A maker of surface-mount assembly machines needs a small AC servo motor for its placement heads. Eight to twelve motors stand side by side in each head, and each drives one nozzle through a coupling. They start and stop all shift. The motor must report its shaft angle to the machine's amplifier, and must start without first moving the shaft, because the nozzle may be holding a component. Nothing need hold the shaft when the power is off. A failed motor is unplugged and replaced whole.

| Item | Target or limit |
|---|---|
| Output | 20 W: 0.064 N m at 3000 r/min; 0.18 N m peak for under a second; top speed 5000 r/min |
| Amplifier | 24 V DC, three phases, 1.9 A rated, 5.7 A peak |
| Mounting | 20 mm frame: 20 x 20 face, pilot 16 h7 x 2, two M2 threads on a 22 circle |
| Shaft | 16 mm beyond the face, the last 11 at 4 h6 with a flat |
| Shaft load | 20 N across, 3.5 mm from the tip; 10 N along, either way |
| Room | motors at 22 mm pitch; one side open for 7 mm beyond the frame; 115 mm behind the face, free cable excluded |
| Mass | 180 g at most, with harness |
| Feedback | 5 V; at least 1,500 counts a turn, within 0.2 degrees; three differential pairs carrying U, V, W for 0.25 s after power-up, then A, B, Z |
| Connection | one twelve-way, two-row plug at 3 mm pitch, at least 150 mm from the body; body earthed through it |
| Surroundings | 40 °C air, dry, IP50; mounting plate sheds heat at 2 K/W |
| Volume | 20,000 a year |
| Factory cost | 60 euros at most |

# The design

**Torque from a 20 mm square**

20 W at 3000 r/min (314 rad/s) is 0.064 N m. A rotor 9.8 across and 35 long has 1,078 mm² of surface at 4.9 mm radius, so it must carry 12 kPa of shear at rated torque and 34 kPa at peak. Neodymium magnets can do that. A 25 mm stack would need 1.4 times the ampere-turns in the same slots, and so twice the copper loss per millimetre. The 115 mm of length allows 35.

**The stator is the housing**

A round stator in an aluminium tube is the usual layout. In a 20 mm square, a 1 mm tube wall leaves an 18 mm stator. With 1.65 mm of iron behind them, its slots would end 7.35 mm from the axis. In the full square they can end at 8.35. The slot, which starts at 5.7, would drop from 2.65 to 1.65 deep. I therefore make the laminations 20 square and clamp them between two brackets. This saves the tube, and the corners have room for screws.

Two M2x50 tie screws take one diagonal. The customer's mounting threads take the other, with the two dowels behind them. The screw heads sink into corner notches of the front bracket.

The brackets are die-cast aluminium A380. Cutting them from bar would put every pocket and notch on the machine's clock 20,000 times a year, which the cost aim rules out. The castings are machined at faces, fits and threads, and in the front coil room. Zinc casts as well, but the pair weighs about 19 g in aluminium and would weigh about 46 g in zinc, taking a 160 g motor past 180 g.

**Six teeth, eight poles**

One coil per tooth keeps the end turns short. Four poles would double the flux per pole. At equal flux density, the 1.65 mm behind the side slots would have to be 3.3, leaving them 1 mm deep. Eight poles it is. With six teeth, cogging repeats every 15 degrees, so the magnets are skewed by 15.

Each coil has 27 turns of 0.4 wire, and opposite coils are in series. A phase is about 4.51 m long: 0.0172 x 4.51 / 0.1257 = 0.62 ohm. Copper loss at 1.9 A is 3 x 1.9² x 0.62 = 6.7 W.

The sheets are 0.5 electrical steel, stamped and interlocked in the die. Creased polyester film lines the slots. Moulded PBT insulators cover the stack's ends, and the rear one carries the ring-shaped board that joins the coils in star.

**Getting 11 W out**

The wire runs at 15 A/mm², so it can't hang in air. Filled epoxy encases the winding and bonds it to the rear bracket. At the front the resin is cast 0.35 mm smaller than the bracket's room, and thermal paste fills the gap. With about 11 W of total loss hot, the plate rises 11 x 2 = 22 K over the air. That gives each motor 2 K/W to itself; eight sharing it would raise it 176 K over the air, so the buyer must say which holds. I estimate 85 °C in the winding, against class 130, and 80 °C at the encoder.

**Rotor and bearings**

The shaft is stainless 420, turned, hardened and ground. Two magnet rings of 7 bore sit on a 6.9 core in an elastic silicone line 0.05 thick, since a rigid glue would load the brittle rings as the shaft warms. Peak torque puts 52 N on 759 mm² of glue, or 0.07 MPa. The air gap is 0.2.

The 20 N load acts 16.4 mm ahead of the front bearing's middle, and the bearings are 55.8 apart. The front one carries 20 x 72.2 / 55.8 = 26 N, the rear one 6 N. Bending in the 5 mm journal is 328 / 12.3 = 27 MPa. For these loads I take a 5 x 11 x 5 bearing in front and a 4 x 9 x 4 at the rear.

The rear bearing is clamped by a stamped plate, because the encoder sits beside it and its gap must not drift. The front one floats. A wave spring of 5.2 N/mm, pressed from 3.5 to 2 mm, preloads both with 8 N. Length scatter of 0.55 either way gives 5 to 11 N, so no shims are needed.

**Reading the angle**

A magnet on the shaft's end with a Hall chip is smaller and cheaper. Uncorrected, it commonly errs by half a degree or more, and it would sit among other motors' magnets at 22 mm pitch. I choose a glass disc with 500 lines, which gives 2,000 counts. Three more tracks give U, V and W at power-up.

A collimated diode shines through the disc onto one sensor. Two pegs on a moulded PPS holder place the sensor, so it needs no trimming. The disc is centred instead: it has 0.2 of play on its brass hub and is set within 0.005 on the running shaft before its glue cures. At the 5.8 line radius that is 0.05 degrees.

A sawn length of extruded aluminium tube covers the encoder. A cast end plate closes it and clamps it with two M2x35 screws.

**Twelve contacts, one open side**

Three phases, earth, 5 V, 0 V and six signals fill the plug. The phase leads leave the rear bracket by a ramp, pass under a rubber grommet and join the power cable beneath a moulded side cover. Two screws hold the cover's front. Its tail lies on the 1 mm tube, too thin for a good M2 thread, so two hooks hold it. A crimped ferrule on each cable, caught between ribs, takes pull and twist. The encoder cable leaves through a rubber bush in the end plate. The earth wire leaves the side cover through a rubber plug, which shuts its notch, and runs forward to a screw on the front bracket's bare metal.

**Order of assembly and service**

1. Stack, line, insulate and wind the stator; solder on the connection board.
2. Press the dowels into the rear bracket, set the stator on them and pot it round a mandrel that centres stack and bracket. The dowels have 0.05 of play a side in the stack, so the fixture holds their tips true while they are bonded.
3. Fit the rear bearing and retainer, then the rotor, then the front bracket with its spring, and tighten the tie screws.
4. Fit the holder with its emitter board, then hub and disc; phase, centre and glue the disc; add the other two boards.
5. Plug in the encoder cable, slide on the tube, hook in and screw down the side cover, fill the hook slots with sealant from behind, and close with the end plate. Earth terminal, rating plate, sleeve, plug and cable tie follow.

Potting and disc setting can't be repeated in the field, which suits whole replacement.

**Check against the brief**

- Rated torque at 1.9 A: missed hot. I estimate 2.07 A, 9% over. Peak takes about 5.8 A hot against 5.7. Both are to be tested. Each coil needs 30 turns, for 2.07 x 27 / 30 = 1.86 A and 5.2 A at peak. The wire must be thinner, about 0.375; its lay in the slot has to be worked out, with a lane left for the winder's needle. As 1.86 A is only 2% inside the limit, the rewound motor must be measured hot.
- 5000 r/min: to be tested. Back-EMF between two lines peaks at about 14.5 V (0.034 / 3 x 524 x 1.41 x 1.73) and resistance takes 2.9 V at rated current, within 24 V. With 30 turns of the thinner wire they become 16.1 and 3.6 V, still within it.
- Mounting and shaft end: met, with pilot 16 h7 x 2, M2 threads on a 22 circle, and 16 of shaft, the last 11 at 4 h6 with a flat. The front casting's draft starts from 20 at the face, since a draft from the joint would leave the face 19.8 square. The joint is 20 + 2 x 14 x 0.0087 = 20.24, within the 22 pitch.
- 20 N across: the shaft bears it at 27 MPa, or 81 with a notch factor of 3, against the 250 or more that 420 endures in turning; the bearings' life is to be tested.
- 10 N along: met inward, against the retainer: 21 N with 11 of preload, about a tenth of the bearing's static rating. An outward pull of 10 N exceeds the 8 N preload and takes up the rear bearing's play, which opens the disc gap. The spring must give over 10 N at its loosest; then to be tested.
- Room: met. 20.24 of 22 wide at the front joint, 5.9 of 7 beyond the frame at the earth terminal, 101.5 of 115 long over the bush.
- Mass: estimated at 160 g; to be weighed.
- Feedback: 2,000 counts meet the 1,500. The signal order, and with it a start without moving the shaft, isn't shown: the model's boards still need a line driver and the circuit that switches U, V, W to A, B, Z. The 0.2 degrees is to be tested; disc centring uses 0.05.
- Plug: met, with about 165 mm of harness.
- Earth: the wire reaches the front bracket's bare metal; contact from there to the painted parts behind is to be tested.
- Temperature: to be tested on the 2 K/W plate. The 11 W is for 1.9 A; at 2.07 A the hot copper alone loses about 10 W, so the total must be worked out anew.
- IP50: to be tested. There is no shaft seal, only the bearing's shield. The side cover's earth notch would be an opening of 8 x 3.6, so a rubber plug closes it round the wire. The hook slots behind it lead to the encoder, so a low-volatility sealant fills them and the corners beside the power cable. Two gaps stay: about 0.2 at the bearing's shield, and 18 x 0.0087 = 0.16 under the side cover's edge, where the rear bracket's draft falls away. Neither lets in a 1 mm wire; how much dust passes is what the test must show.
- 20,000 a year: dies and moulds suit it; the time that potting and disc setting take is to be tested.
- Cost: not costed; to be added up against the 60 euros before release. The stack as housing, cast brackets and untrimmed sensor serve it.

Other weak spots: no contact is left for a temperature sensor, so the amplifier must guard against overload, which the buyer has yet to confirm. The plug's contacts are rated at 5 A and see the 5.7 A peak only briefly; their maker must confirm that they bear it. The rotor may run a few hundredths off centre in its 0.2 gap. The brackets' walls are thin where they meet the stack: 0.7 in front and 0.6 at the rear.

**Thirsty coils**

The model below still has 27 turns in each coil. This holds up its release, because the motor would miss its current.

design.py (build123d, millimetres) builds the pieces and their assembly, and ends with product, the parts list, where each made piece names the folder of its shop programs. Its other words: bodies: what moves as one, the first standing still; joins: how the copies of a body hold; joints: a tree, each at 0 in the pose drawn; flexible: thin and springy; cables: drawn only; order: each copy with the way it comes from, and how far; show: about six seconds of the product at work; part_of: the larger machine; in_place: wound, tied or threaded where it sits; yearly: how many are made in a year; spec: the ratings, loads, sizes and flows of such a product; drives: what moves each axis; tools: tool points with their payload; tolerances: datums, sizes and fits that matter, by piece. Part 1 of 2:

FILE: design.py
"""20 W AC servo motor, 20 mm frame, 24 V, 3000 r/min, with a rear optical encoder and a twelve-way harness."""
import math

from build123d import *


# Pieces on the motor's axis have their z along it; their -x side faces the side cover.
# Frame
FRAME, FRAME_R = 20, 1.5
FRONT_L, REAR_L, COVER_L, END_T = 14, 18, 27, 1.5
LAM_T, LAM_COUNT = 0.5, 70
STACK_L = LAM_T * LAM_COUNT
X_STACK = FRONT_L
X_REAR = X_STACK + STACK_L
X_COVER = X_REAR + REAR_L
X_END = X_COVER + COVER_L
BOLT_R = 11  # mounting face of the 20 frame: two M2 threads on a 22 circle
TIE_ANGLES, DOWEL_ANGLES = (45, 225), (135, 315)
PILOT_D, PILOT_H, SHAFT_HOLE_D = 16, 2, 6.5  # pilot 16 h7
NOTCH_R, NOTCH_DEPTH, MOUNT_SINK_D = 2.2, 2.2, 2.6
LEAD_IN, SEAM = 0.3, 0.2
CAST_DRAFT = 0.5
CORE_DRAFT, ROOM_DRAFT, MOULD_DRAFT = 4, 2, 1

# Screws and their holes: (diameter, pitch), and (thread depth, drill depth)
M2, M16 = (2, 0.4), (1.6, 0.35)
M2_CLEAR, M16_CLEAR = 2.2, 1.8
PAN_HEADS = {M2: (4, 1.6), M16: (3.2, 1.3)}
SUNK_HEAD_D, SUNK_BELOW = 3.8, 0.2
TIE_L, END_SCREW_L, SIDE_SCREW_L, EARTH_SCREW_L = 50, 35, 10, 4
RETAINER_SCREW_L, BOARD_SCREW_L, SET_SCREW_L = 4, 16, 2
M2_HOLE, SIDE_HOLE, END_HOLE = (4.2, 5), (5.5, 6.3), (7.2, 7.9)
BOARD_HOLE, RETAINER_HOLE = (4.6, 5.3), (3.6, 4.3)  # blind, so that no resin reaches them
DOWEL_D, DOWEL_L, DOWEL_DRILL, DOWEL_HOLE = 2, 40, 1.85, (3, 3.6)
DOWEL_SLIP = 2.03  # the dowels are pressed into the rear bracket and bonded in the stack, true to its bore; the front bracket slips over them
DRILL_POINT = 118

# Rooms in the brackets
ROOM_D, ROOM_R, ROOM_DEPTH = 17.8, 0.8, 6.5
FRONT_ROOM_D, FRONT_ROOM_DEPTH = 18.2, 6.7  # the front room is milled out with the dowel holes, to pass over the potted coil ends
REGISTER_D, REGISTER_DEPTH = 18.8, 1
FRONT_BEARING, REAR_BEARING = (5, 11, 5), (4, 9, 4)  # 685 ZZ and 684 ZZ: bore, outside, width
INNER_SHARE, SHIELD_GAP, BALL_PLAY, RING_CHAMFER = 0.32, 0.2, 0.03, 0.15
X_FRONT_BEARING = 1.4
WAVE_OD, WAVE_ID, WAVE_T, WAVES, WAVE_TURNS = 10.7, 8.7, 0.14, 3, 3  # 5.2 N/mm
WAVE_FREE, WAVE_H = 3.5, 2  # 8 N; 5 to 11 N over the 0.55 either way that stack, shaft and seats stray together
X_FRONT_FLOOR = X_FRONT_BEARING - WAVE_H
RECESS_D, RECESS_DEPTH, SHOULDER_D = 16, 5.5, 7.6
BEARING_NIP = 0.2  # the rear bearing stands 0.04 to 0.24 proud of its seat, so the retainer always clamps it
X_RETAINER = X_COVER - RECESS_DEPTH + BEARING_NIP
X_REAR_BEARING = X_RETAINER - REAR_BEARING[2]
RETAINER_D, RETAINER_T, RETAINER_SCREW_R, RETAINER_ANGLES = 15.7, 0.8, 6.1, (90, 270)
LEAD_NOTCH_W, LEAD_RAMP = 6.6, ((4.9, 7.5), (10, 11.8))  # ramp as (radius, depth)

# Stator: six teeth, one coil on each
TEETH, FIRST_TOOTH = 6, 30
TOOTH_ANGLES = [FIRST_TOOTH + 360 * k // TEETH for k in range(TEETH)]
BORE_D, SHOE_R, SLOT_FLOOR, SLOT_CORNER = 10.2, 5.7, 8.35, 0.5
TOOTH_W, SLOT_MOUTH, LAM_DOWEL_D = 1.6, 2, 2.1  # this mouth gives the least cogging with eight poles
LOCK_D, LOCK_H, LOCK_GRIP, LOCK_R, LOCK_ANGLES = 1, 0.25, 0.01, 9.9, (30, 150, 210, 330)  # half-sheared pegs that interlock the sheets
LINER_T, LINER_LEG = 0.125, 2.3
INSULATOR_T, INSULATOR_D, INSULATOR_BORE = 0.9, 18.6, 17
GATE_POCKET = (1.6, 0.4)  # behind one tooth, so that the gate's stub clears the bracket
FINGER_AT, FINGER_D, FINGER_H, CROSS_BAR_H = (5.25, 1.8), 0.8, 4.2, 1.2  # the connection board rests on the fingers, beside its pads and 1 above the coils
WIRE_D, WIRE_PITCH, COIL_R = 0.4, 0.43, 5.75  # the pitch is the wire over its enamel
# 27 turns in nested layers: each layer's first and last place along the tooth. They leave a lane of 1.2 or more for the winder's 1.0 needle
LAYERS = [(5, 0), (0, 4), (4, 0), (0, 4), (4, 1), (2, 3), (3, 3)]
START_OUT = 0.2  # the wire starts in the corner of its slot, where its tail passes behind the end turns
# How far each turn rides up on those beneath it at the front end, where the wire changes place
CROSSOVERS = [0, 0, 0, 0, 0, 0.3, 0.4, 0.1, 0.1, 0.1, 0.4, 0.5, 0.3, 0.5, 0.5, 0.8, 0.9, 0.6, 0.6, 0.6, 0.9, 1, 0.8, 1, 1.4, 1.1, 1.4]
TAIL_HOLE, TAIL_PAD_R, TAIL_JOG, TAIL_BEND_R = 0.6, 7.65, (2.8, 3.8), 0.8  # each tail steps inward to its pad between these heights
BOARD_T = 0.8
RING_D, RING_BORE = 16.9, 7.8  # the potting mandrel passes this bore and plugs the rear bracket's
LEAD_D, LEAD_PITCH, LEAD_PAD_R, LEAD_HOLE = 1.3, 2.1, 6, 0.9
LEAD_BEND_R, LEAD_OUT = 4.1, FRAME / 2 + 0.75
POT_GAP, POT_SLOT_R, MANDREL_STEP = 0.15, 8.1, 1  # the resin's front end is this much smaller than a cast room; its gap to the front bracket is filled with thermal paste
X_RING = X_REAR + FINGER_H

# Rotor: two magnet rings against a shoulder, magnetised on the shaft with eight poles, skewed by one cogging period
SHAFT_OUT, SHAFT_END_D, SHAFT_END_L = 16, 4, 11  # shaft end 4 h6
FLAT_FROM, FLAT_L, FLAT_DEPTH = 3.5, 6, 0.5
CENTRE_D = 1.6
COLLAR_D, LAND_D, LAND_L, BACK_D = 6.5, 7.8, 6, 4.8  # the land stops the magnets, and is ground away where the rotor is heavy
TAIL_D, X_TAIL, TAIL_FLAT_L = 3.98, 73.5, 3.2
MAGNET_BORE, MAGNET_D, MAGNET_L, GLUE_GAP = 7, 9.8, STACK_L / 2, 0.05  # an elastic glue line lets the warm shaft grow inside the brittle rings
POLES = 8
SKEW = 360 // math.lcm(POLES, TEETH)

# Encoder: a collimated diode shines through the disc onto one phased-array sensor, which carries its own reticle
HUB_NOSE_D, HUB_NOSE_L, HUB_D, HUB_L, HUB_PILOT_L, SET_SCREW_AT = 5.6, 8.7, 7, 11.9, 0.6, 10.3
DISC_D, DISC_T, DISC_GAP = 15, 0.5, 0.4
DISC_PLAY = 0.2  # room to centre the disc on the running shaft before its glue is cured
LINES, LINE_TRACK, INDEX_TRACK = 500, (5.8, 0.8), (6.5, 0.5)  # tracks as (radius, width)
# Like the phases, U, V and W follow each other when the shaft turns clockwise, seen from its end.
POLE_TRACKS = [(4.25, 0.4), (4.7, 0.4), (5.15, 0.4)]  # U, V and W, read by cells 0.1 wide
BEAM_AT = (0, 5.4)
SENSOR, DIODE_BASE, DIODE_LENS = (5, 5, 0.9), (3.4, 3, 1), (2.9, 2.6)  # the lens as (diameter, height over the board)
HOLDER_W, HOLDER_T, HOLDER_BORE, SEAT_D, SEAT_H = 17.7, 1, 9, 11.4, 0.6
SPIGOT_D, SPIGOT_H, SPIGOT_WALL = 15.9, 1.5, 0.9
POST_R, POST_D, CORNER_CUT = 9.9, 3.6, 9.6
PEG_AT, PEG_D, PEG_H, PEG_HOLE, PILLAR_D = (-4.7, 7.7), 1, 0.7, 1.1, 2  # two pegs set the sensor within 0.15 of the tracks, which needs no trim
BOARD_W, EMITTER_BORE, EMITTER_PLAY = 17.6, 6.6, 0.1
PIN_PITCH, PIN_W, PIN_HOLE, PIN_TAIL, PIN_ROW, STRIP_W, STRIP_H = 1.27, 0.4, 0.65, 0.4, 7.6, 2.1, 1
LAMP_PINS = [(-PIN_ROW, -3 - k * PIN_PITCH) for k in range(2)]
SIGNAL_PINS = [(PIN_ROW, (2 - k) * PIN_PITCH) for k in range(5)]
SPACER_D, SPACER_L = 3.2, 2
SOCKET_AT, SOCKET, SOCKET_PLUG, SOCKET_FLOOR = -2.5, (3, 10, 4.7), (1.9, 8.6, 5), 1.2  # Pico-Clasp, 8 ways
SOCKET_GRIP, SOCKET_LOCK = 0.04, (1.5, 4.5)
X_HUB = X_RETAINER  # on the rear bearing's inner ring
X_DISC = X_HUB + HUB_L
X_EMITTER = X_COVER + HOLDER_T + SEAT_H
X_DETECTOR = X_DISC + DISC_T + DISC_GAP + SENSOR[2]
X_DRIVER = X_DETECTOR + BOARD_T + SPACER_L

# Covers
COVER_WALL, END_EDGE_R = 1, 0.5
LIP_H, LIP_T, LIP_ENDS = 1.2, 1.1, (-4, 6.6)  # the lip stops short of the side cover's hooks
BUSH_AT, BUSH_STEPS = -4, ((7.5, 2), (6.6, 2), (5.8, 2))  # steps as (diameter, length)
BUSH_HOLE, BUSH_FLANGE = 6, (7, 1.2)
BUSH_NECK, BUSH_BORE = 6.2, 4  # squeezed between the end plate and the cable
FERRULE_BORE, FERRULE_T, FERRULE_L, EAR_SPAN, EAR_T = 3.8, 0.3, 2.5, 9.4, 1.5  # as crimped
FORK_RIB, FORK_GAP, FORK_AT = (1.5, 2, 3.2), 1.7, 4.7  # two ribs beside each ear stop the encoder cable turning
X_SIDE, SIDE_L, SIDE_W, SIDE_H, SIDE_R, SIDE_EDGE_R = 48, 46, 16, 5.5, 0.8, 0.5
SIDE_WALL, SIDE_FLANK, SIDE_END, SIDE_BOSS_D, SIDE_INNER_R = 1, 1.5, 1.9, 4.4, 0.3
HOOK_AT, HOOK_W, HOOK_T, HOOK_TOE = 3.7, 2, 1.3, (1.4, 1.3)  # two hooks hold the tail under the encoder cover's wall; toe as (reach, depth)
HOOK_PLAY, HOOK_END_PLAY = 0.1, 0.25
HOOK_NOTCH = HOOK_T + 2 * HOOK_END_PLAY
X_SIDE_SCREW, SIDE_SCREW_AT = 57.4, 5.5
X_WINDOW, WINDOW_L, WINDOW_W, WINDOW_R = 65.2, 7.6, 8, 0.6
X_EARTH_NOTCH, EARTH_NOTCH_L, EARTH_NOTCH_H, EARTH_NOTCH_R = 64.3, 8, 3.6, 0.6
EARTH_WIRE_AT, EARTH_WIRE_TURN = (64.2, 7.1, 2.1), -26  # where the earth wire crosses the notch, and its slant there
GROMMET_L, GROMMET_W, GROMMET_DISH, GROMMET_SQUEEZE = 11, 9.6, 1.1, 0.3
STOP_RIB = (0.9, 5, 1.5)  # at each end of the grommet
GRIP_RIBS, GRIP_W = (5, 8.8), 3.8  # from the rear end; their jaws close on the power cable's jacket, and its ferrule is caught between them
PLATE_W, PLATE_T, PLATE_R = 17, 0.1, 1

# Earth
X_EARTH, EARTH_AT, EARTH_D = 2.8, 4.6, 1.4
LUG_D, LUG_T, LUG_NECK, LUG_BARREL_D, LUG_BARREL_L, LUG_TILT = 5, 0.7, 4.2, 3, 4.5, 8
WASHER_D, WASHER_T, WASHER_SPLIT = 4.4, 0.5, 0.3
LUG_SLEEVE_D, LUG_SLEEVE_L, LUG_CRIMP_D = 4.4, 10.8, 3.8

# Harness
POWER_D, SIGNAL_D, CORE_WIRE_D = 4.5, 4.2, 0.8
STRAP_AT, STRAP_HEADING, STRAP_ROLL = (117.1, -6.1, 9), 33, 42
STRAP_W, STRAP_T, STRAP_HEAD = 2.5, 0.8, (4.2, 4.2, 3.4)
SLEEVE_AT, SLEEVE_HEADING, SLEEVE_RISE, SLEEVE_WALL = (84.5, 53.6, 5), 157.5, 5, 0.35
SLEEVE_ROWS = [(0, 0, 9.5, 5.3), (14, 0, 9.5, 5.3), (28, 0, 9.6, 5.4), (32, 0.1, 9.2, 5.8), (35, 0.6, 7.6, 5.4), (41, 1.2, 7, 5)]  # along, aside, width, height
JACKET_END = 28
PLUG_AT, PLUG_HEADING, PLUG_ROLL = (31.3, 69.2), 174, 57
WAYS, WAY_PITCH = 6, 3  # Micro-Fit 3.0 receptacle, 2 x 6
PLUG_BODY, PLUG_RIM, SILO_W, SILO_L = (18.85, 6.85, 7), (19.8, 7.4, 0.9), 2.5, 6.6
CAVITY_W, CONTACT_W, CONTACT_L = 2, 1.5, 9
LATCH_W, LATCH_T, LATCH_GAP, LATCH_L = 3.4, 1, 1.4, 11.5


def polar(radius, angle):
    return radius * math.cos(math.radians(angle)), radius * math.sin(math.radians(angle))


def slope(angle):
    return math.tan(math.radians(angle))


def coil_strands():
    """The straight lengths of a coil in the order of winding, as points: down one side of the tooth, up the other."""
    strands = []
    for layer, (first, last) in enumerate(LAYERS):
        way = 1 if first < last else -1
        for place in range(first, last + way, way):
            along = COIL_R + (place + (1 + layer % 2) / 2) * WIRE_PITCH
            aside = TOOTH_W / 2 + LINER_T + WIRE_PITCH / 2 + layer * polar(WIRE_PITCH, 60)[1]
            strands += [Vector(along, -aside), Vector(along, aside)]
    return [strands[1] + (START_OUT, 0), *strands[2:-1]]


def coil_bends():
    """Each end turn as (from, to, z); those at the front change place."""
    strands = coil_strands()
    return [(a, b, STACK_L if k % 2 else -CROSSOVERS[k // 2]) for k, (a, b) in enumerate(zip(strands, strands[1:]))]


COIL_TAILS = [coil_strands()[k] for k in (0, -1)]
TAIL_PADS = [tail.normalized() * TAIL_PAD_R for tail in COIL_TAILS]
TAIL_TOP = STACK_L + FINGER_H + BOARD_T + PIN_TAIL
TIES = [polar(BOLT_R, a) for a in TIE_ANGLES]
DOWELS = [polar(BOLT_R, a) for a in DOWEL_ANGLES]
POSTS = [polar(POST_R, a) for a in DOWEL_ANGLES]
PEGS = [PEG_AT, (-PEG_AT[0], -PEG_AT[1])]
LOCKS = [polar(LOCK_R, a) for a in LOCK_ANGLES]
RETAINER_SCREWS = [polar(RETAINER_SCREW_R, a) for a in RETAINER_ANGLES]
COIL_PADS = [tuple(pad.rotate(Axis.Z, a))[:2] for a in TOOTH_ANGLES for pad in TAIL_PADS]
LEAD_PADS = [(-LEAD_PAD_R, k * LEAD_PITCH) for k in (1, 0, -1)]
CAVITIES = [((k - (WAYS - 1) / 2) * WAY_PITCH, row * WAY_PITCH / 2) for k in range(WAYS) for row in (1, -1)]
FRONT_JOINT = FRAME + 2 * FRONT_L * slope(CAST_DRAFT)  # the front bracket's draft starts from the full frame at the mounting face
EARTH_FACE = FRAME / 2 + X_EARTH * slope(CAST_DRAFT)
SIDE_FACE = FRAME / 2 - (X_SIDE_SCREW - X_REAR) * slope(CAST_DRAFT)


def turned(points):
    """A solid of revolution about z, from its (radius, z) outline."""
    with BuildPart() as solid:
        with BuildSketch(Plane.XZ):
            Polygon(*points, align=None)
        revolve(axis=Axis.Z)
    return solid.part


def ring(bore, outside, height):
    with BuildPart() as part:
        with BuildSketch():
            Circle(outside / 2)
            Circle(bore / 2, mode=Mode.SUBTRACT)
        extrude(amount=height)
    return part.part


def blind_hole(d, drill, depths):
    """A tapped or reamed hole down from z = 0, with the drilled rest and the drill's point."""
    full, drilled = depths
    return turned([(0, 0.2), (d / 2, 0.2), (d / 2, -full), (drill / 2, -full), (drill / 2, -drilled), (0, -drilled - drill / 2 / slope(DRILL_POINT / 2))])


def tapped_hole(thread, depths):
    return blind_hole(thread[0], thread[0] - thread[1], depths)


def bracket_body(length, stock=0, joint=FRAME):
    """The drafted square of a bracket, from its joint face at z = 0 downward."""
    with BuildPart() as body:
        with BuildSketch(Plane.XY.offset(stock)):
            RectangleRounded(joint + 2 * stock * slope(CAST_DRAFT), joint + 2 * stock * slope(CAST_DRAFT), FRAME_R)
        extrude(amount=-length - 2 * stock, taper=CAST_DRAFT)
    return body.part


def coil_room(gap=0):
    """The cast room for the coil ends, from the joint face at z = 0 downward."""
    mouth = ROOM_D / 2 - gap
    with BuildPart() as room:
        add(turned([(0, 1), (mouth + slope(ROOM_DRAFT), 1), (mouth - ROOM_DEPTH * slope(ROOM_DRAFT), gap - ROOM_DEPTH), (0, gap - ROOM_DEPTH)]))
        fillet(room.edges().filter_by(GeomType.CIRCLE).sort_by(Axis.Z)[0], ROOM_R)
    return room.part


def head_notches():
    """The two cast corner notches that sink the tie screws' heads."""
    with BuildPart() as notches:
        with BuildSketch(Plane.XY.offset(NOTCH_DEPTH)):
            with Locations(*[(x + math.copysign(NOTCH_R, x), y + math.copysign(NOTCH_R, y)) for x, y in TIES]):
                RectangleRounded(4 * NOTCH_R, 4 * NOTCH_R, NOTCH_R - 0.1)
        extrude(amount=-NOTCH_DEPTH - 1, taper=-CORE_DRAFT)
    return notches.part


def make_front_bracket():
    seat_r, floor, mouth = FRONT_BEARING[1] / 2, X_FRONT_FLOOR, FRONT_L - FRONT_ROOM_DEPTH
    with BuildPart() as bracket:
        with Locations((0, 0, FRONT_L)):
            add(bracket_body(FRONT_L, joint=FRONT_JOINT))
            Hole(FRONT_ROOM_D / 2, FRONT_ROOM_DEPTH)
            Hole(REGISTER_D / 2, REGISTER_DEPTH)
        add(turned([(0, 0), (PILOT_D / 2, 0), (PILOT_D / 2, LEAD_IN - PILOT_H), (PILOT_D / 2 - LEAD_IN, -PILOT_H), (0, -PILOT_H)]))
        add(turned([(0, -PILOT_H), (SHAFT_HOLE_D / 2, -PILOT_H), (SHAFT_HOLE_D / 2, floor), (seat_r, floor), (seat_r, mouth - LEAD_IN),
                    (seat_r + LEAD_IN, mouth), (0, mouth)]), mode=Mode.SUBTRACT)
        add(head_notches(), mode=Mode.SUBTRACT)
        with Locations(*TIES):
            Hole(M2_CLEAR / 2)
        with Locations(*[(x, y, FRONT_L) for x, y in DOWELS]):
            add(blind_hole(DOWEL_SLIP, DOWEL_DRILL, DOWEL_HOLE), mode=Mode.SUBTRACT)
        with Locations(*[Plane((x, y, 0), z_dir=(0, 0, -1)) for x, y in DOWELS], Plane((-EARTH_FACE, EARTH_AT, X_EARTH), z_dir=(-1, 0, 0))):
            add(tapped_hole(M2, M2_HOLE), mode=Mode.SUBTRACT)
        with Locations(*DOWELS):
            Cone(MOUNT_SINK_D / 2, 0, MOUNT_SINK_D / 2, align=(Align.CENTER, Align.CENTER, Align.MIN), mode=Mode.SUBTRACT)
    return bracket.part


def lead_notch():
    """The cast way for the phase leads, open toward the stack, with a ramp for its floor."""
    (inner, shallow), (outer, deep) = LEAD_RAMP
    lean, far = slope(CORE_DRAFT), FRAME / 2 + 2
    with BuildPart() as notch:
        with BuildSketch(Plane.XZ):
            Polygon((-inner + (shallow + 1) * lean, -1), (-inner, shallow), (-outer, deep), (-far, deep), (-far - (deep + 1) * lean, -1), align=None)
        extrude(amount=LEAD_NOTCH_W, both=True)
        with BuildSketch(Plane.YZ):
            wide, narrow = LEAD_NOTCH_W / 2 + (ROOM_DEPTH + 1) * lean / 2, LEAD_NOTCH_W / 2 - (deep - ROOM_DEPTH) * lean / 2
            Polygon((-wide, -1), (wide, -1), (narrow, deep), (-narrow, deep), align=None)
        extrude(amount=-FRAME, mode=Mode.INTERSECT)
    return notch.part


def make_rear_bracket():
    seat_r, floor, shoulder = REAR_BEARING[1] / 2, REAR_L - RECESS_DEPTH, X_REAR_BEARING - X_REAR
    with BuildPart() as bracket:
        with Locations(Rot(180, 0, 0)):
            add(bracket_body(REAR_L))
            add(coil_room(), mode=Mode.SUBTRACT)
            Hole(REGISTER_D / 2, REGISTER_DEPTH)
        add(lead_notch(), mode=Mode.SUBTRACT)
        add(turned([(0, 0), (SHOULDER_D / 2, 0), (SHOULDER_D / 2, shoulder), (seat_r, shoulder), (seat_r, floor - LEAD_IN), (seat_r + LEAD_IN, floor),
                    (RECESS_D / 2, floor), (RECESS_D / 2, REAR_L - LEAD_IN), (RECESS_D / 2 + LEAD_IN, REAR_L), (0, REAR_L)]), mode=Mode.SUBTRACT)
        with Locations(*[Plane((x, y, 0), z_dir=(0, 0, -1)) for x, y in DOWELS]):
            add(blind_hole(DOWEL_D, DOWEL_DRILL, DOWEL_HOLE), mode=Mode.SUBTRACT)
        with Locations(*[Plane((x, y, 0), z_dir=(0, 0, -1)) for x, y in TIES]):
            add(tapped_hole(M2, M2_HOLE), mode=Mode.SUBTRACT)
        with Locations(*[(x, y, REAR_L) for x, y in TIES]):
            add(tapped_hole(M2, END_HOLE), mode=Mode.SUBTRACT)
        with Locations(*[(x, y, REAR_L) for x, y in POSTS]):
            add(tapped_hole(M16, BOARD_HOLE), mode=Mode.SUBTRACT)
        with Locations(*[(x, y, floor) for x, y in RETAINER_SCREWS]):
            add(tapped_hole(M16, RETAINER_HOLE), mode=Mode.SUBTRACT)
        with Locations(*[Plane((-SIDE_FACE, side * SIDE_SCREW_AT, X_SIDE_SCREW - X_REAR), z_dir=(-1, 0, 0)) for side in (1, -1)]):
            add(tapped_hole(M2, SIDE_HOLE), mode=Mode.SUBTRACT)
    return bracket.part


def slot_outline():
    """One winding slot about +x, without its mouth."""
    with BuildSketch() as slot:
        apex = TOOTH_W / 2 / math.sin(math.pi / TEETH)
        half_floor = (SLOT_FLOOR - apex) * slope(180 / TEETH)
        Polygon((apex, 0), (SLOT_FLOOR, -half_floor), (SLOT_FLOOR, half_floor), align=None)
        Circle(SHOE_R, mode=Mode.SUBTRACT)
        fillet(slot.vertices().group_by(Axis.X)[-1], SLOT_CORNER)
        fillet(slot.vertices().group_by(Axis.X)[0], SLOT_CORNER / 2)
    return slot.sketch


def lamination_blank():
    with BuildSketch() as blank:
        RectangleRounded(FRAME, FRAME, FRAME_R)
        Circle(BORE_D / 2, mode=Mode.SUBTRACT)
        with PolarLocations(0, TEETH):
            add(slot_outline(), mode=Mode.SUBTRACT)
        with PolarLocations((BORE_D / 2 + SHOE_R) / 2, TEETH):
            Rectangle(2, SLOT_MOUTH, mode=Mode.SUBTRACT)
        with Locations(*TIES):
            Circle(M2_CLEAR / 2, mode=Mode.SUBTRACT)
        with Locations(*DOWELS):
            Circle(LAM_DOWEL_D / 2, mode=Mode.SUBTRACT)
    return blank.sketch


def make_lamination():
    with BuildPart() as lamination:
        extrude(lamination_blank(), amount=LAM_T)
        with Locations(*[(x, y, LAM_T + LOCK_H / 2) for x, y in LOCKS]):
            Cylinder((LOCK_D + LOCK_GRIP) / 2, LOCK_H)
        with Locations(*[(x, y, LOCK_H / 2) for x, y in LOCKS]):
            Cylinder(LOCK_D / 2, LOCK_H, mode=Mode.SUBTRACT)
    return lamination.part


def make_end_lamination():
    """Pierced where the others have pegs: it parts one stack from the next in the die, and lies flat on the rear bracket."""
    with BuildPart() as lamination:
        extrude(lamination_blank(), amount=LAM_T)
        with Locations(*LOCKS):
            Hole(LOCK_D / 2)
    return lamination.part


def liner_corner():
    """Centre of a slot's outer corner: its distances along the tooth and from the slot's middle."""
    aside, out, (cos, sin) = TOOTH_W / 2 + SLOT_CORNER, SLOT_FLOOR - SLOT_CORNER, polar(1, 180 / TEETH)
    return (out - aside * sin) / cos, (out * sin - aside) / cos


def make_slot_liner():
    with BuildPart() as liner:
        with BuildSketch():
            add(slot_outline())
            offset(slot_outline(), amount=-LINER_T, mode=Mode.SUBTRACT)
            Circle(SHOE_R + LINER_T + 0.05, mode=Mode.SUBTRACT)
            for side in (1, -1):
                Rectangle(2 * (liner_corner()[0] - LINER_LEG), 2 * TOOTH_W, rotation=side * 180 / TEETH, mode=Mode.SUBTRACT)
        extrude(amount=STACK_L)
    return liner.part


def make_insulator():
    """A saddle on each tooth; a cross bar with two fingers keeps the end turns out of the bore."""
    (along, aside), under = FINGER_AT, (Align.CENTER, Align.CENTER, Align.MIN)
    with BuildPart() as insulator:
        add(ring(INSULATOR_BORE, INSULATOR_D, INSULATOR_T))
        for angle in TOOTH_ANGLES:
            with BuildSketch(Plane.YZ.rotated((0, 0, angle)).offset(along)):
                SlotCenterToCenter(2 * LINER_T, TOOTH_W, rotation=90)
                split(bisect_by=Plane.XZ, keep=Keep.BOTTOM)
            extrude(amount=(INSULATOR_BORE + INSULATOR_D) / 4 - along)
        with PolarLocations(along, TEETH, FIRST_TOOTH):
            Box(2 * (COIL_R - along), 2 * aside, CROSS_BAR_H, align=under)
            with Locations((0, aside), (0, -aside)):
                Cone(FINGER_D / 2 + FINGER_H * slope(MOULD_DRAFT / 2), FINGER_D / 2, FINGER_H, align=under)
        Hole(BORE_D / 2)
        with Locations((0, INSULATOR_D / 2)):
            Box(GATE_POCKET[0], 2 * GATE_POCKET[1], 2 * FINGER_H, mode=Mode.SUBTRACT)
        with PolarLocations(0, TEETH, FIRST_TOOTH):
            with Locations(COIL_TAILS[0], (COIL_TAILS[0].X, -COIL_TAILS[0].Y)):
                Hole(WIRE_PITCH / 2)
    return insulator.part


def tail_way(k):
    """One end of a coil, from the rear of the stack through its pad."""
    strand, pad, (low, high) = COIL_TAILS[k], TAIL_PADS[k], TAIL_JOG
    with BuildLine(mode=Mode.PRIVATE) as way:
        FilletPolyline(strand + (0, 0, STACK_L), strand + (0, 0, STACK_L + low), pad + (0, 0, STACK_L + high), pad + (0, 0, TAIL_TOP), radius=TAIL_BEND_R)
    return way.wire()


def coil_way():
    """The wire's middle line on a tooth that points along +x; z = 0 is the front of the stack."""
    with BuildLine(mode=Mode.PRIVATE) as way:
        add(tail_way(0))
        z = STACK_L
        for a, b, end in coil_bends():
            Line(a + (0, 0, z), a + (0, 0, end))
            ThreePointArc(a + (0, 0, end), (a + b) / 2 + (0, 0, end + math.copysign((b - a).length / 2, end - z)), b + (0, 0, end))
            z = end
        Line(b + (0, 0, z), b + (0, 0, STACK_L))
        add(tail_way(1))
    return way.wire()


def make_coil():
    with BuildPart() as coil:
        with BuildSketch(Plane(TAIL_PADS[0] + (0, 0, TAIL_TOP))):
            Circle(WIRE_D / 2)
        sweep(path=coil_way())
    return coil.part


def make_connection_board():
    with BuildPart() as board:
        with BuildSketch():
            Circle(RING_D / 2)
            Circle(RING_BORE / 2, mode=Mode.SUBTRACT)
            with Locations(*COIL_PADS):
                Circle(TAIL_HOLE / 2, mode=Mode.SUBTRACT)
            with Locations(*LEAD_PADS):
                Circle(LEAD_HOLE / 2, mode=Mode.SUBTRACT)
        extrude(amount=BOARD_T)
    return board.part


def lead_way(k):
    """Start, middle and end of a phase lead's two bends, from its pad down the ramp; z = 0 is the rear of the stack."""
    (x, y), start = LEAD_PADS[k], FINGER_H + BOARD_T
    turn = math.acos(1 - (x + LEAD_OUT) / 2 / LEAD_BEND_R)
    run = 2 * LEAD_BEND_R * math.sin(turn)
    return [((x, y, start), (0, 0, 1)), (((x - LEAD_OUT) / 2, y, start + run / 2), (-math.sin(turn), 0, math.cos(turn))), ((-LEAD_OUT, y, start + run), (0, 0, 1))]


def coil_envelope():
    """The outside of one coil, with its two tails."""
    last, front, rim = COIL_TAILS[1], max(CROSSOVERS), COIL_TAILS[0].length + WIRE_PITCH / 2 + 0.05
    half = WIRE_PITCH / 2 - last.Y
    apex = last.X + last.Y / slope(180 / TEETH) - WIRE_PITCH / 2 / math.sin(math.pi / TEETH)
    with BuildPart() as envelope:
        with BuildSketch(Plane.YZ.offset(COIL_R)):
            with Locations((0, (STACK_L - front) / 2)):
                SlotCenterToCenter(STACK_L + front, 2 * half, rotation=90)
        extrude(amount=FRAME / 2 - COIL_R)
        with BuildSketch():
            Polygon((apex, 0), *[(FRAME, side * (FRAME - apex) * slope(180 / TEETH)) for side in (-1, 1)], align=None)
        extrude(amount=2 * STACK_L, both=True, mode=Mode.INTERSECT)
        add(turned([(0, -ROOM_DEPTH), (rim - ROOM_DEPTH * slope(ROOM_DRAFT), -ROOM_DEPTH), (rim, 0), (rim, TAIL_TOP), (0, TAIL_TOP)]), mode=Mode.INTERSECT)
        for k, tail in enumerate(COIL_TAILS):
            with BuildSketch(Plane(tail + (0, 0, STACK_L))):
                Circle(TAIL_HOLE / 2 - 0.06)
            sweep(path=tail_way(k))
    return envelope.part


def make_potting():
    """Resin cast round a mandrel, with the rear bracket on; z = 0 is the front of the stack."""
    rear = Pos(0, 0, STACK_L)
    with BuildPart() as potting:
        add(coil_room(POT_GAP))
        add(rear * Rot(180, 0, 0) * coil_room())
        add(rear * (lead_notch() & Rot(180, 0, 0) * bracket_body(REAR_L)))
        Box(2 * FRAME, 2 * FRAME, STACK_L, align=(Align.CENTER, Align.CENTER, Align.MIN), mode=Mode.SUBTRACT)
        with BuildSketch():
            with PolarLocations(0, TEETH):
                add(offset(slot_outline(), amount=-LINER_T, mode=Mode.PRIVATE))
            with PolarLocations(SHOE_R, TEETH):
                Rectangle(2, SLOT_MOUTH)
            Circle(POT_SLOT_R, mode=Mode.INTERSECT)
        extrude(amount=STACK_L)
        add(turned([(0, -FRONT_L), (BORE_D / 2, -FRONT_L), (BORE_D / 2, STACK_L + MANDREL_STEP), (SHOULDER_D / 2, STACK_L + FINGER_H - MANDREL_STEP),
                    (SHOULDER_D / 2, STACK_L + REAR_L), (0, STACK_L + REAR_L)]), mode=Mode.SUBTRACT)
        with PolarLocations(0, TEETH, FIRST_TOOTH):
            add(coil_envelope(), mode=Mode.SUBTRACT)  # the resin between the wires isn't drawn
        with Locations(Rot(180, 0, 0), rear):
            add(make_insulator(), mode=Mode.SUBTRACT)
        with Locations(rear * Pos(0, 0, FINGER_H)):
            Cylinder(RING_D / 2, BOARD_T, align=(Align.CENTER, Align.CENTER, Align.MIN), mode=Mode.SUBTRACT)
        for k in range(len(LEAD_PADS)):
            (start, up), (turn, _), (end, _) = lead_way(k)
            with BuildLine(rear) as way:
                TangentArc(start, turn, tangent=up)
                TangentArc(end, turn, tangent=-Vector(up))
            with BuildSketch(Plane(Vector(start) + rear.position)):
                Circle(LEAD_D / 2 + 0.05)
            sweep(path=way.wire(), mode=Mode.SUBTRACT)
    return potting.part


# The shaft's lengths as (diameter, from, to); z = 0 is the mounting face.
SHAFT_STEPS = [(SHAFT_END_D, -SHAFT_OUT, SHAFT_END_L - SHAFT_OUT),
               (FRONT_BEARING[0], SHAFT_END_L - SHAFT_OUT, X_FRONT_BEARING + FRONT_BEARING[2]),
               (COLLAR_D, X_FRONT_BEARING + FRONT_BEARING[2], X_STACK - LAND_L),
               (LAND_D, X_STACK - LAND_L, X_STACK),
               (MAGNET_BORE - 2 * GLUE_GAP, X_STACK, X_REAR),
               (BACK_D, X_REAR, X_REAR_BEARING),
               (REAR_BEARING[0], X_REAR_BEARING, X_RETAINER - LEAD_IN),
               (TAIL_D, X_RETAINER - LEAD_IN, X_TAIL)]


def make_shaft():
    with BuildPart() as shaft:
        for d, start, end in SHAFT_STEPS:
            with Locations((0, 0, start)):
                Cylinder(d / 2, end - start, align=(Align.CENTER, Align.CENTER, Align.MIN))
        rims = [(d, start) for d, start, _ in SHAFT_STEPS[:2]] + [(MAGNET_BORE - 2 * GLUE_GAP, X_REAR), (TAIL_D, X_TAIL)]
        chamfer([e for e in shaft.edges().filter_by(GeomType.CIRCLE) if any(abs(e.radius - d / 2) + abs(e.arc_center.Z - z) < 0.001 for d, z in rims)], LEAD_IN)
        for z, way in ((-SHAFT_OUT, 1), (X_TAIL, -1)):
            add(turned([(0, z), (CENTRE_D / 2, z), (0, z + way * CENTRE_D / 2 / slope(30))]), mode=Mode.SUBTRACT)
        with Locations((SHAFT_END_D / 2 - FLAT_DEPTH, 0, FLAT_FROM - SHAFT_OUT)):
            Box(1, SHAFT_END_D, FLAT_L, align=(Align.MIN, Align.CENTER, Align.MIN), mode=Mode.SUBTRACT)
        with Locations((SHAFT_END_D / 2 - FLAT_DEPTH, 0, X_TAIL - TAIL_FLAT_L)):
            Box(1, TAIL_D, TAIL_FLAT_L, align=(Align.MIN, Align.CENTER, Align.MIN), mode=Mode.SUBTRACT)
    return shaft.part


def make_magnet():
    with BuildPart() as magnet:
        add(ring(MAGNET_BORE, MAGNET_D, MAGNET_L))
        chamfer(magnet.edges().filter_by(GeomType.CIRCLE), RING_CHAMFER)
    return magnet.part


def ball_track(bearing, play=0):
    """The room that the balls sweep."""
    bore, outside, width = bearing
    return Pos(0, 0, width / 2) * Torus((bore + outside) / 4, (outside - bore) / 8 + play, mode=Mode.PRIVATE)


def make_inner_ring(bearing):
    bore, outside, width = bearing
    with BuildPart() as inner:
        add(ring(bore, bore + INNER_SHARE * (outside - bore), width))
        add(ball_track(bearing, BALL_PLAY), mode=Mode.SUBTRACT)
    return inner.part


def make_outer_ring(bearing):
    """With the balls and the shields."""
    bore, outside, width = bearing
    with BuildPart() as outer:
        add(ring(bore + INNER_SHARE * (outside - bore) + 2 * SHIELD_GAP, outside, width))
        chamfer(outer.edges().filter_by(GeomType.CIRCLE).group_by(SortBy.RADIUS)[-1], RING_CHAMFER)
        add(ball_track(bearing))  # one ring for all the balls
    return outer.part


def make_wave_washer():
    """A crest-to-crest wave spring at its fitted height; each turn is drawn as a closed ring."""
    pitch = (WAVE_H - WAVE_T / 4) / WAVE_TURNS
    wave = (pitch - 3 * WAVE_T / 4) / 2
    rims = [Edge.make_spline([(*polar(d / 2, a), wave + wave * math.cos(math.radians(WAVES * a))) for a in range(0, 360, 10)], periodic=True) for d in (WAVE_ID, WAVE_OD)]
    with BuildPart() as washer:
        for turn in range(WAVE_TURNS):
            extrude(Pos(0, 0, turn * pitch) * Rot(0, 0, turn * 180 / WAVES) * Face.make_surface_from_curves(*rims), amount=WAVE_T, dir=(0, 0, 1))
    return washer.part


def make_bearing_retainer():
    with BuildPart() as retainer:
        add(ring(SHOULDER_D, RETAINER_D, RETAINER_T))
        with Locations(*RETAINER_SCREWS):
            Hole(M16_CLEAR / 2)
    return retainer.part


def make_disc_hub():
    bore, nose, top = REAR_BEARING[0] / 2, HUB_NOSE_D / 2, HUB_L + HUB_PILOT_L
    with BuildPart() as hub:
        add(turned([(bore + LEAD_IN, 0), (nose - SEAM, 0), (nose, SEAM), (nose, HUB_NOSE_L), (HUB_D / 2, HUB_NOSE_L), (HUB_D / 2, HUB_L), (nose, HUB_L),
                    (nose, top - LEAD_IN), (nose - LEAD_IN, top), (bore, top), (bore, LEAD_IN)]))
        with BuildSketch(Plane.YZ):
            with Locations((0, SET_SCREW_AT)):
                Circle(M16[0] / 2)
        extrude(amount=HUB_D, mode=Mode.SUBTRACT)
    return hub.part


def make_code_disc():
    period = 720 / POLES
    with BuildPart() as disc:
        add(ring(HUB_NOSE_D + DISC_PLAY, DISC_D, DISC_T))
        with BuildSketch(Plane.XY.offset(DISC_T)):
            Circle(LINE_TRACK[0] + LINE_TRACK[1] / 2)
            Circle(LINE_TRACK[0] - LINE_TRACK[1] / 2, mode=Mode.SUBTRACT)
            with Locations((0, INDEX_TRACK[0])):
                Rectangle(INDEX_TRACK[1], INDEX_TRACK[1])
            for phase, (radius, width) in enumerate(POLE_TRACKS):
                for pair in range(POLES // 2):
                    trace(CenterArc((0, 0), radius, (pair - phase / len(POLE_TRACKS)) * period, period / 2, mode=Mode.PRIVATE), width)
        extrude(amount=-0.05, mode=Mode.SUBTRACT)
    return disc.part


def make_encoder_sensor():
    """It hangs under the detector board, which lies at z = 0."""
    with BuildPart() as sensor:
        Box(*SENSOR, align=(Align.CENTER, Align.CENTER, Align.MAX))
    return sensor.part


def make_emitter_diode():
    lens_d, height = DIODE_LENS
    with BuildPart() as diode:
        Cylinder(lens_d / 2, height, align=(Align.CENTER, Align.CENTER, Align.MIN))
        fillet(diode.edges().sort_by(Axis.Z)[-1], 0.45 * lens_d)
        Box(*DIODE_BASE, align=(Align.CENTER, Align.CENTER, Align.MIN))
    return diode.part


def inner_square(width):
    """A plate that fits the encoder cover, with two corners cut to pass the end plate's screws."""
    with BuildSketch() as plate:
        Rectangle(width, width)
        Rectangle(2 * CORNER_CUT, 2 * FRAME, rotation=TIE_ANGLES[0], mode=Mode.INTERSECT)
        fillet(plate.vertices(), 1)
    return plate.sketch


def make_optics_holder():
    post_h = X_DETECTOR - X_COVER
    lean = (post_h - HOLDER_T) * slope(MOULD_DRAFT / 2)
    with BuildPart() as holder:
        extrude(inner_square(HOLDER_W), amount=HOLDER_T)
        add(turned([(SPIGOT_D / 2 - SPIGOT_WALL, 0), (SPIGOT_D / 2 - SPIGOT_WALL, -SPIGOT_H), (SPIGOT_D / 2, -SPIGOT_H), (SPIGOT_D / 2, 0)]))
        Cylinder(SEAT_D / 2, HOLDER_T + SEAT_H, align=(Align.CENTER, Align.CENTER, Align.MIN))
        Hole(HOLDER_BORE / 2)
        for places, d in ((POSTS, POST_D), (PEGS, PILLAR_D)):
            with Locations(*[(x, y, HOLDER_T) for x, y in places]):
                Cone(d / 2, d / 2 - lean, post_h - HOLDER_T, align=(Align.CENTER, Align.CENTER, Align.MIN))
        with Locations(*[(x, y, post_h) for x, y in PEGS]):
            Cylinder(PEG_D / 2, PEG_H, align=(Align.CENTER, Align.CENTER, Align.MIN))
        chamfer(holder.edges().group_by(Axis.Z)[-1], RING_CHAMFER)
        with Locations(*[(x, y, post_h / 2) for x, y in POSTS]):
            Cone(M16_CLEAR / 2, M16_CLEAR / 2 + post_h * slope(MOULD_DRAFT / 2), post_h, mode=Mode.SUBTRACT)
    return holder.part


def middle(points):
    return tuple(sum(v) / len(points) for v in zip(*points))


def make_emitter_board():
    """Its corners are cut round the holder's posts and pillars, which locate it."""
    with BuildPart() as board:
        with BuildSketch():
            add(inner_square(BOARD_W))
            Circle(EMITTER_BORE / 2, mode=Mode.SUBTRACT)
            for places, d in ((POSTS, POST_D), (PEGS, PILLAR_D)):
                room = d / 2 + EMITTER_PLAY
                with Locations(*[(x + math.copysign(FRAME / 2 - room, x), y + math.copysign(FRAME / 2 - room, y)) for x, y in places]):
                    RectangleRounded(FRAME, FRAME, room, mode=Mode.SUBTRACT)
            with Locations(*LAMP_PINS):
                Circle(PIN_HOLE / 2, mode=Mode.SUBTRACT)
        extrude(amount=BOARD_T)
    return board.part


def screwed_board(pins, pegs=()):
    with BuildPart() as board:
        with BuildSketch():
            add(inner_square(BOARD_W))
            for places, d in ((POSTS, M16_CLEAR), (pins, PIN_HOLE), (pegs, PEG_HOLE)):
                for at in places:
                    with Locations(at):
                        Circle(d / 2, mode=Mode.SUBTRACT)
        extrude(amount=BOARD_T)
    return board.part


def make_detector_board():
    return screwed_board(LAMP_PINS + SIGNAL_PINS, PEGS)


def make_driver_board():
    return screwed_board(SIGNAL_PINS)


def make_stacker(pins, gap):
    """A 1.27 mm board stacker between two boards; z = 0 is the top of the lower one."""
    with BuildPart() as stacker:
        with Locations(*[(x, y, gap / 2) for x, y in pins]):
            Box(PIN_W, PIN_W, gap + 2 * (BOARD_T + PIN_TAIL))
        with Locations((*middle(pins), STRIP_H / 2)):
            Box(STRIP_W, len(pins) * PIN_PITCH, STRIP_H)
    return stacker.part


def socket_key(height, tight=0):
    """The section of the eight-way plug, with the two ribs that key it."""
    with BuildPart() as key:
        with BuildSketch():
            Rectangle(SOCKET_PLUG[0] - tight, SOCKET_PLUG[1] - tight)
            with Locations(*[(SOCKET_PLUG[0] / 2 - 0.4, side * SOCKET_PLUG[1] / 2) for side in (1, -1)]):
                Rectangle(0.8, 0.6)
        extrude(amount=height)
    return key.part


def make_encoder_socket():
    with BuildPart() as socket:
        Box(*SOCKET, align=(Align.CENTER, Align.CENTER, Align.MIN))
        with Locations((-SOCKET[0] / 2, 0)):
            Box(*SOCKET_LOCK, SOCKET[2], align=(Align.MAX, Align.CENTER, Align.MIN))
        with Locations((0, 0, SOCKET_FLOOR)):
            add(socket_key(SOCKET[2], SOCKET_GRIP), mode=Mode.SUBTRACT)
    return socket.part


def make_encoder_plug():
    with BuildPart() as plug:
        add(socket_key(SOCKET_PLUG[2]))
        with Locations((0, 0, SOCKET_PLUG[2] - 0.5)):
            Box(SOCKET[0], SOCKET[1], 1)
        with Locations((0, 0, SOCKET_PLUG[2])):
            with GridLocations(1, 1, 1, 8):
                Hole(CORE_WIRE_D / 2 + 0.02, 2)
    return plug.part


def make_encoder_cover():
    with BuildPart() as cover:
        with BuildSketch():
            RectangleRounded(FRAME, FRAME, FRAME_R)
            RectangleRounded(FRAME - 2 * COVER_WALL, FRAME - 2 * COVER_WALL, FRAME_R - COVER_WALL, mode=Mode.SUBTRACT)
        extrude(amount=COVER_L)
        chamfer([edge for end in (0, -1) for edge in cover.faces().sort_by(Axis.Z)[end].outer_wire().edges()], SEAM)
        with Locations(*[(-FRAME / 2, side * HOOK_AT, COVER_L) for side in (1, -1)]):
            Box(3 * COVER_WALL, HOOK_W + 2 * HOOK_PLAY, 2 * HOOK_NOTCH, mode=Mode.SUBTRACT)
    return cover.part


def end_plate_casting():
    with BuildPart() as plate:
        with BuildSketch():
            RectangleRounded(FRAME, FRAME, FRAME_R)
        extrude(amount=END_T, taper=CORE_DRAFT)
        fillet(plate.edges().group_by(Axis.Z)[-1], END_EDGE_R)
        extrude(inner_square(HOLDER_W), amount=-LIP_H, taper=CORE_DRAFT)
        with BuildSketch():
            offset(inner_square(HOLDER_W), amount=-LIP_T - 0.2)
            fillet(vertices(), 1)
        extrude(amount=-LIP_H, taper=-CORE_DRAFT, mode=Mode.SUBTRACT)
        with BuildSketch():
            with Locations(LIP_ENDS):
                Rectangle(FRAME, FRAME, align=Align.MAX)
        extrude(amount=-LIP_H, taper=-CORE_DRAFT, mode=Mode.SUBTRACT)
        with BuildSketch():
            with Locations((BUSH_AT, 0)):
                with GridLocations(FORK_GAP + FORK_RIB[0], 2 * FORK_AT, 2, 2):
                    RectangleRounded(*FORK_RIB[:2], 0.4)
        extrude(amount=-FORK_RIB[2], taper=CORE_DRAFT)
        with Locations((BUSH_AT, 0, END_T / 2)):
            Cone(BUSH_HOLE / 2, BUSH_HOLE / 2 + END_T * slope(CORE_DRAFT), END_T, mode=Mode.SUBTRACT)
    return plate.part


def make_end_plate():
    with BuildPart() as plate:
        add(end_plate_casting())
        with Locations(*TIES):
            Hole(M2_CLEAR / 2)
    return plate.part


def make_cable_bush():
    """z = 0 is the inside of the end plate."""
    flange_d, flange_t = BUSH_FLANGE
    outline, z = [(BUSH_BORE / 2, -flange_t), (BUSH_HOLE / 2, -flange_t), (flange_d / 2, -flange_t / 3), (flange_d / 2, 0), (BUSH_NECK / 2, 0), (BUSH_NECK / 2, END_T)], END_T
    for d, length in BUSH_STEPS:
        outline += [(d / 2, z), (d / 2, z + length - LEAD_IN), (d / 2 - LEAD_IN, z + length)]
        z += length
    with BuildPart() as bush:
        add(turned(outline + [(BUSH_BORE / 2, z)]))
    return bush.part


def make_cable_ferrule():
    """A two-ear clamp, crimped on a cable's jacket; the ears lie along y."""
    with BuildPart() as ferrule:
        with BuildSketch():
            Circle(FERRULE_BORE / 2 + FERRULE_T)
            RectangleRounded(EAR_T, EAR_SPAN, 2 * FERRULE_T)
            Circle(FERRULE_BORE / 2, mode=Mode.SUBTRACT)
            RectangleRounded(EAR_T - 2 * FERRULE_T, EAR_SPAN - 2 * FERRULE_T, FERRULE_T, mode=Mode.SUBTRACT)
        extrude(amount=FERRULE_L / 2, both=True)
    return ferrule.part


# The side cover and its grommet have x along the motor, z outward, and their origin at the cover's front end.
def side_skin():
    with BuildPart() as skin:
        with BuildSketch():
            with Locations((SIDE_L / 2, 0)):
                RectangleRounded(SIDE_L, SIDE_W, SIDE_R)
        extrude(amount=SIDE_H, taper=MOULD_DRAFT)
        fillet(skin.edges().group_by(Axis.Z)[-1], SIDE_EDGE_R)
    return skin.part


def side_room():
    """The room under the side cover, less its bosses and ribs."""
    depth = SIDE_H - SIDE_WALL
    with BuildPart() as room:
        with BuildSketch():
            with Locations((SIDE_WALL, 0)):
                RectangleRounded(SIDE_L - SIDE_WALL - SIDE_END, SIDE_W - 2 * SIDE_FLANK, 0.5, align=(Align.MIN, Align.CENTER))
        extrude(amount=depth, taper=MOULD_DRAFT)
        fillet(room.edges().group_by(Axis.Z)[-1], SIDE_INNER_R)
        with Locations(*[(X_SIDE_SCREW - X_SIDE, side * SIDE_SCREW_AT, depth / 2) for side in (1, -1)]):
            Cone(SIDE_BOSS_D / 2 - depth * slope(MOULD_DRAFT), SIDE_BOSS_D / 2, depth, mode=Mode.SUBTRACT)
        with BuildSketch(Plane.XY.offset(depth)):
            with Locations(*[(SIDE_L - at, 0) for at in GRIP_RIBS]):
                Rectangle(SIDE_WALL, SIDE_W)
        extrude(amount=-depth, taper=MOULD_DRAFT / 2, mode=Mode.SUBTRACT)
        with BuildSketch(Plane.XY.offset(depth)):
            with Locations(*[(X_WINDOW - X_SIDE + end * (GROMMET_L + STOP_RIB[0]) / 2, 0) for end in (1, -1)]):
                Rectangle(*STOP_RIB[:2])
        extrude(amount=-STOP_RIB[2], taper=MOULD_DRAFT, mode=Mode.SUBTRACT)
    return room.part


def side_openings():
    """The jaws that grip the power cable, and the notch for the earth wire."""
    top = POWER_D - 0.05
    with BuildPart() as openings:
        for at, width in ((SIDE_END / 2, POWER_D), *((at, GRIP_W) for at in GRIP_RIBS)):
            with BuildSketch(Plane.YZ.offset(SIDE_L - at)):
                with BuildLine():
                    side, mouth = top - width / 2, width / 2 + top / 2 * slope(CORE_DRAFT)
                    Polyline((-width / 2, side), (-mouth, 0), (mouth, 0), (width / 2, side))
                    ThreePointArc((width / 2, side), (0, top), (-width / 2, side))
                make_face()
            extrude(amount=2.5 * SIDE_WALL, both=True)
        with BuildSketch(Plane.XZ.offset(-SIDE_W / 2 + 2 * SIDE_WALL)):
            with Locations((X_EARTH_NOTCH - X_SIDE, EARTH_NOTCH_H / 2)):
                Trapezoid(EARTH_NOTCH_L, EARTH_NOTCH_H, 90 - CORE_DRAFT)
            fillet(vertices().group_by(Axis.Y)[-1], EARTH_NOTCH_R)
        extrude(amount=-4 * SIDE_WALL)
    return openings.part


def side_piercings():
    """The window and the two countersunk holes."""
    with BuildPart() as piercings:
        with BuildSketch(Plane.XY.offset(SIDE_H)):
            with Locations((X_WINDOW - X_SIDE, 0)):
                RectangleRounded(WINDOW_L, WINDOW_W, WINDOW_R)
        extrude(amount=-SIDE_WALL, taper=CORE_DRAFT)
        hole, head, rim = M2_CLEAR / 2, SUNK_HEAD_D / 2, SIDE_H - SUNK_BELOW
        cone_foot = rim - (head - hole)
        with Locations(*[(X_SIDE_SCREW - X_SIDE, side * SIDE_SCREW_AT) for side in (1, -1)]):
            add(turned([(0, 0), (hole - cone_foot * slope(MOULD_DRAFT / 2), 0), (hole, cone_foot), (head + SUNK_BELOW, SIDE_H), (0, SIDE_H)]))
    return piercings.part

def side_hooks():
    """Each leg fills a notch in the encoder cover's end, and its toe lies under that wall."""
    inner, outer, (reach, depth), under = HOOK_AT - HOOK_W / 2, HOOK_AT + HOOK_W / 2, HOOK_TOE, -COVER_WALL - HOOK_PLAY
    with BuildPart() as hooks:
        with BuildSketch(Plane.YZ.offset(SIDE_L - HOOK_END_PLAY)):
            Polygon((inner, 0), (inner, under - depth), (outer + reach, under - depth), (outer + reach, under), (outer, under), (outer, 0), align=None)
            mirror(about=Plane.YZ)
        extrude(amount=-HOOK_T)
    return hooks.part


def make_side_cover():
    with BuildPart() as cover:
        add(side_skin())
        add(side_room(), mode=Mode.SUBTRACT)
        add(side_openings(), mode=Mode.SUBTRACT)
        add(side_piercings(), mode=Mode.SUBTRACT)
        add(side_hooks())
    return cover.part


def make_notch_plug():
    """Shuts the side cover's notch round the earth wire; the slit that lets the wire in from below is closed, and isn't drawn."""
    with BuildPart() as plug:
        with BuildSketch(Plane.XZ.offset(-SIDE_W / 2)):
            with Locations((X_EARTH_NOTCH - X_SIDE, EARTH_NOTCH_H / 2)):
                Trapezoid(EARTH_NOTCH_L, EARTH_NOTCH_H, 90 - CORE_DRAFT)
            fillet(vertices().group_by(Axis.Y)[-1], EARTH_NOTCH_R)
        extrude(amount=SIDE_FLANK)
        with Locations(Pos(-X_SIDE, 0) * Pos(*EARTH_WIRE_AT) * Rot(0, 0, EARTH_WIRE_TURN) * Rot(0, 90, 0)):
            Cylinder(EARTH_D / 2, 2 * EARTH_NOTCH_L, mode=Mode.SUBTRACT)
    return plug.part


def make_lead_grommet():
    """Holds the three phase leads down and shuts the window; drawn free, with z = 0 on the frame."""
    height = SIDE_H - SIDE_WALL + GROMMET_SQUEEZE
    with BuildPart() as grommet:
        with BuildSketch():
            RectangleRounded(GROMMET_L, GROMMET_W, 0.8)
        extrude(amount=height)
        with BuildSketch(Plane.XY.offset(height)):
            RectangleRounded(WINDOW_L, WINDOW_W, WINDOW_R)
        extrude(amount=-GROMMET_DISH, mode=Mode.SUBTRACT)
        with BuildSketch(Plane.YZ):
            with GridLocations(LEAD_PITCH, 1, 3, 1):
                SlotOverall(2 * LEAD_D + 0.2, LEAD_D, rotation=90)
        extrude(amount=GROMMET_L, both=True, mode=Mode.SUBTRACT)
    return grommet.part


def make_rating_plate():
    with BuildPart() as plate:
        with BuildSketch():
            RectangleRounded(STACK_L - 1, PLATE_W, PLATE_R)  # clear of the step at the front joint
        extrude(amount=PLATE_T)
    return plate.part


def cross_recess(head_d):
    """A cross recess, down from z = 0."""
    with BuildPart() as recess:
        for plane in (Plane.XZ, Plane.YZ):
            with BuildSketch(plane):
                Polygon((-0.27 * head_d, 0), (-0.08 * head_d, -0.28 * head_d), (0.08 * head_d, -0.28 * head_d), (0.27 * head_d, 0), align=None)
            extrude(amount=0.06 * head_d, both=True)
    return recess.part


def make_pan_screw(thread, length):
    (d, pitch), (head_d, head_h) = thread, PAN_HEADS[thread]
    with BuildPart() as screw:
        add(turned([(0, -length), (d / 2 - 0.6 * pitch, -length), (d / 2, 0.6 * pitch - length), (d / 2, 0), (head_d / 2, 0), (head_d / 2, head_h), (0, head_h)]))
        fillet(screw.edges().filter_by(GeomType.CIRCLE).sort_by(Axis.Z)[-1], head_h / 2)
        with Locations((0, 0, head_h)):
            add(cross_recess(head_d), mode=Mode.SUBTRACT)
    return screw.part


def make_side_screw():
    d, pitch = M2
    with BuildPart() as screw:
        add(turned([(0, -SIDE_SCREW_L), (d / 2 - 0.6 * pitch, -SIDE_SCREW_L), (d / 2, 0.6 * pitch - SIDE_SCREW_L), (d / 2, (d - SUNK_HEAD_D) / 2), (SUNK_HEAD_D / 2, 0), (0, 0)]))
        add(cross_recess(SUNK_HEAD_D), mode=Mode.SUBTRACT)
    return screw.part


def make_set_screw():
    d = M16[0]
    with BuildPart() as screw:
        add(turned([(0, -SET_SCREW_L), (d / 2 - 0.2, -SET_SCREW_L), (d / 2, 0.2 - SET_SCREW_L), (d / 2, 0), (0, 0)]))
        with BuildSketch():
            RegularPolygon(0.35, 6, major_radius=False)
        extrude(amount=-0.8, mode=Mode.SUBTRACT)
    return screw.part


def make_dowel():
    with BuildPart() as dowel:
        Cylinder(DOWEL_D / 2, DOWEL_L, align=(Align.CENTER, Align.CENTER, Align.MIN))
        chamfer(dowel.edges().filter_by(GeomType.CIRCLE), LEAD_IN)
    return dowel.part


def make_spacer():
    return ring(M16_CLEAR, SPACER_D, SPACER_L)


# The ring terminal lies on z = 0 with its barrel along +x, bent up clear of the frame.
LUG_AXIS = Plane((LUG_NECK, 0, LUG_CRIMP_D / 2 + 0.15), x_dir=(0, 1, 0), z_dir=(1, 0, slope(LUG_TILT)))


def make_ring_terminal():
    with BuildPart() as terminal:
        with BuildSketch():
            Circle(LUG_D / 2)
            Rectangle(LUG_NECK - 0.4, 0.9 * LUG_BARREL_D, align=(Align.MIN, Align.CENTER))
            Circle(M2_CLEAR / 2, mode=Mode.SUBTRACT)
        extrude(amount=LUG_T)
        with BuildSketch(LUG_AXIS.offset(-1)):
            Circle(LUG_BARREL_D / 2)
            Circle(LUG_BARREL_D / 2 - LUG_T, mode=Mode.SUBTRACT)
        extrude(amount=LUG_BARREL_L + 1)
    return terminal.part


def make_spring_washer():
    """Pressed flat."""
    with BuildPart() as washer:
        add(ring(M2_CLEAR, WASHER_D, WASHER_T))
        Box(WASHER_D, WASHER_SPLIT, WASHER_T, align=(Align.MAX, Align.CENTER, Align.MIN), mode=Mode.SUBTRACT)
    return washer.part


def make_terminal_sleeve():
    bore, crimp, full = LUG_BARREL_D / 2, LUG_CRIMP_D / 2, LUG_SLEEVE_D / 2
    with BuildPart() as sleeve:
        with Locations(LUG_AXIS):
            add(turned([(bore, 0), (crimp + 0.1, 0), (crimp + 0.1, 1.2), (crimp - 0.1, 1.8), (crimp - 0.1, LUG_BARREL_L - 0.7), (full, LUG_BARREL_L + 0.5),
                        (full, LUG_SLEEVE_L - 0.2), (full - 0.2, LUG_SLEEVE_L), (bore, LUG_SLEEVE_L)]))
    return sleeve.part


# The tie and the sleeve have z along the cables, which lie side by side along x.
PAIR = (POWER_D + SIGNAL_D) / 4


def make_cable_tie():
    with BuildPart() as tie:
        with BuildSketch():
            SlotCenterToCenter(2 * PAIR, POWER_D + 2 * STRAP_T)
        extrude(amount=STRAP_W / 2, both=True)
        with Locations(Pos(-PAIR, 0) * Rot(0, 0, -STRAP_ROLL) * Pos(-POWER_D / 2 - STRAP_HEAD[2] / 2 - STRAP_T / 2, 0)):
            Box(*STRAP_HEAD[::-1])
        fillet(tie.edges(Select.LAST).filter_by(GeomType.LINE).filter_by(lambda e: abs(e.length - STRAP_HEAD[2]) < 0.01), 0.8)
        with BuildSketch():
            SlotCenterToCenter(2 * PAIR, POWER_D)
        extrude(amount=STRAP_HEAD[0], both=True, mode=Mode.SUBTRACT)
    return tie.part
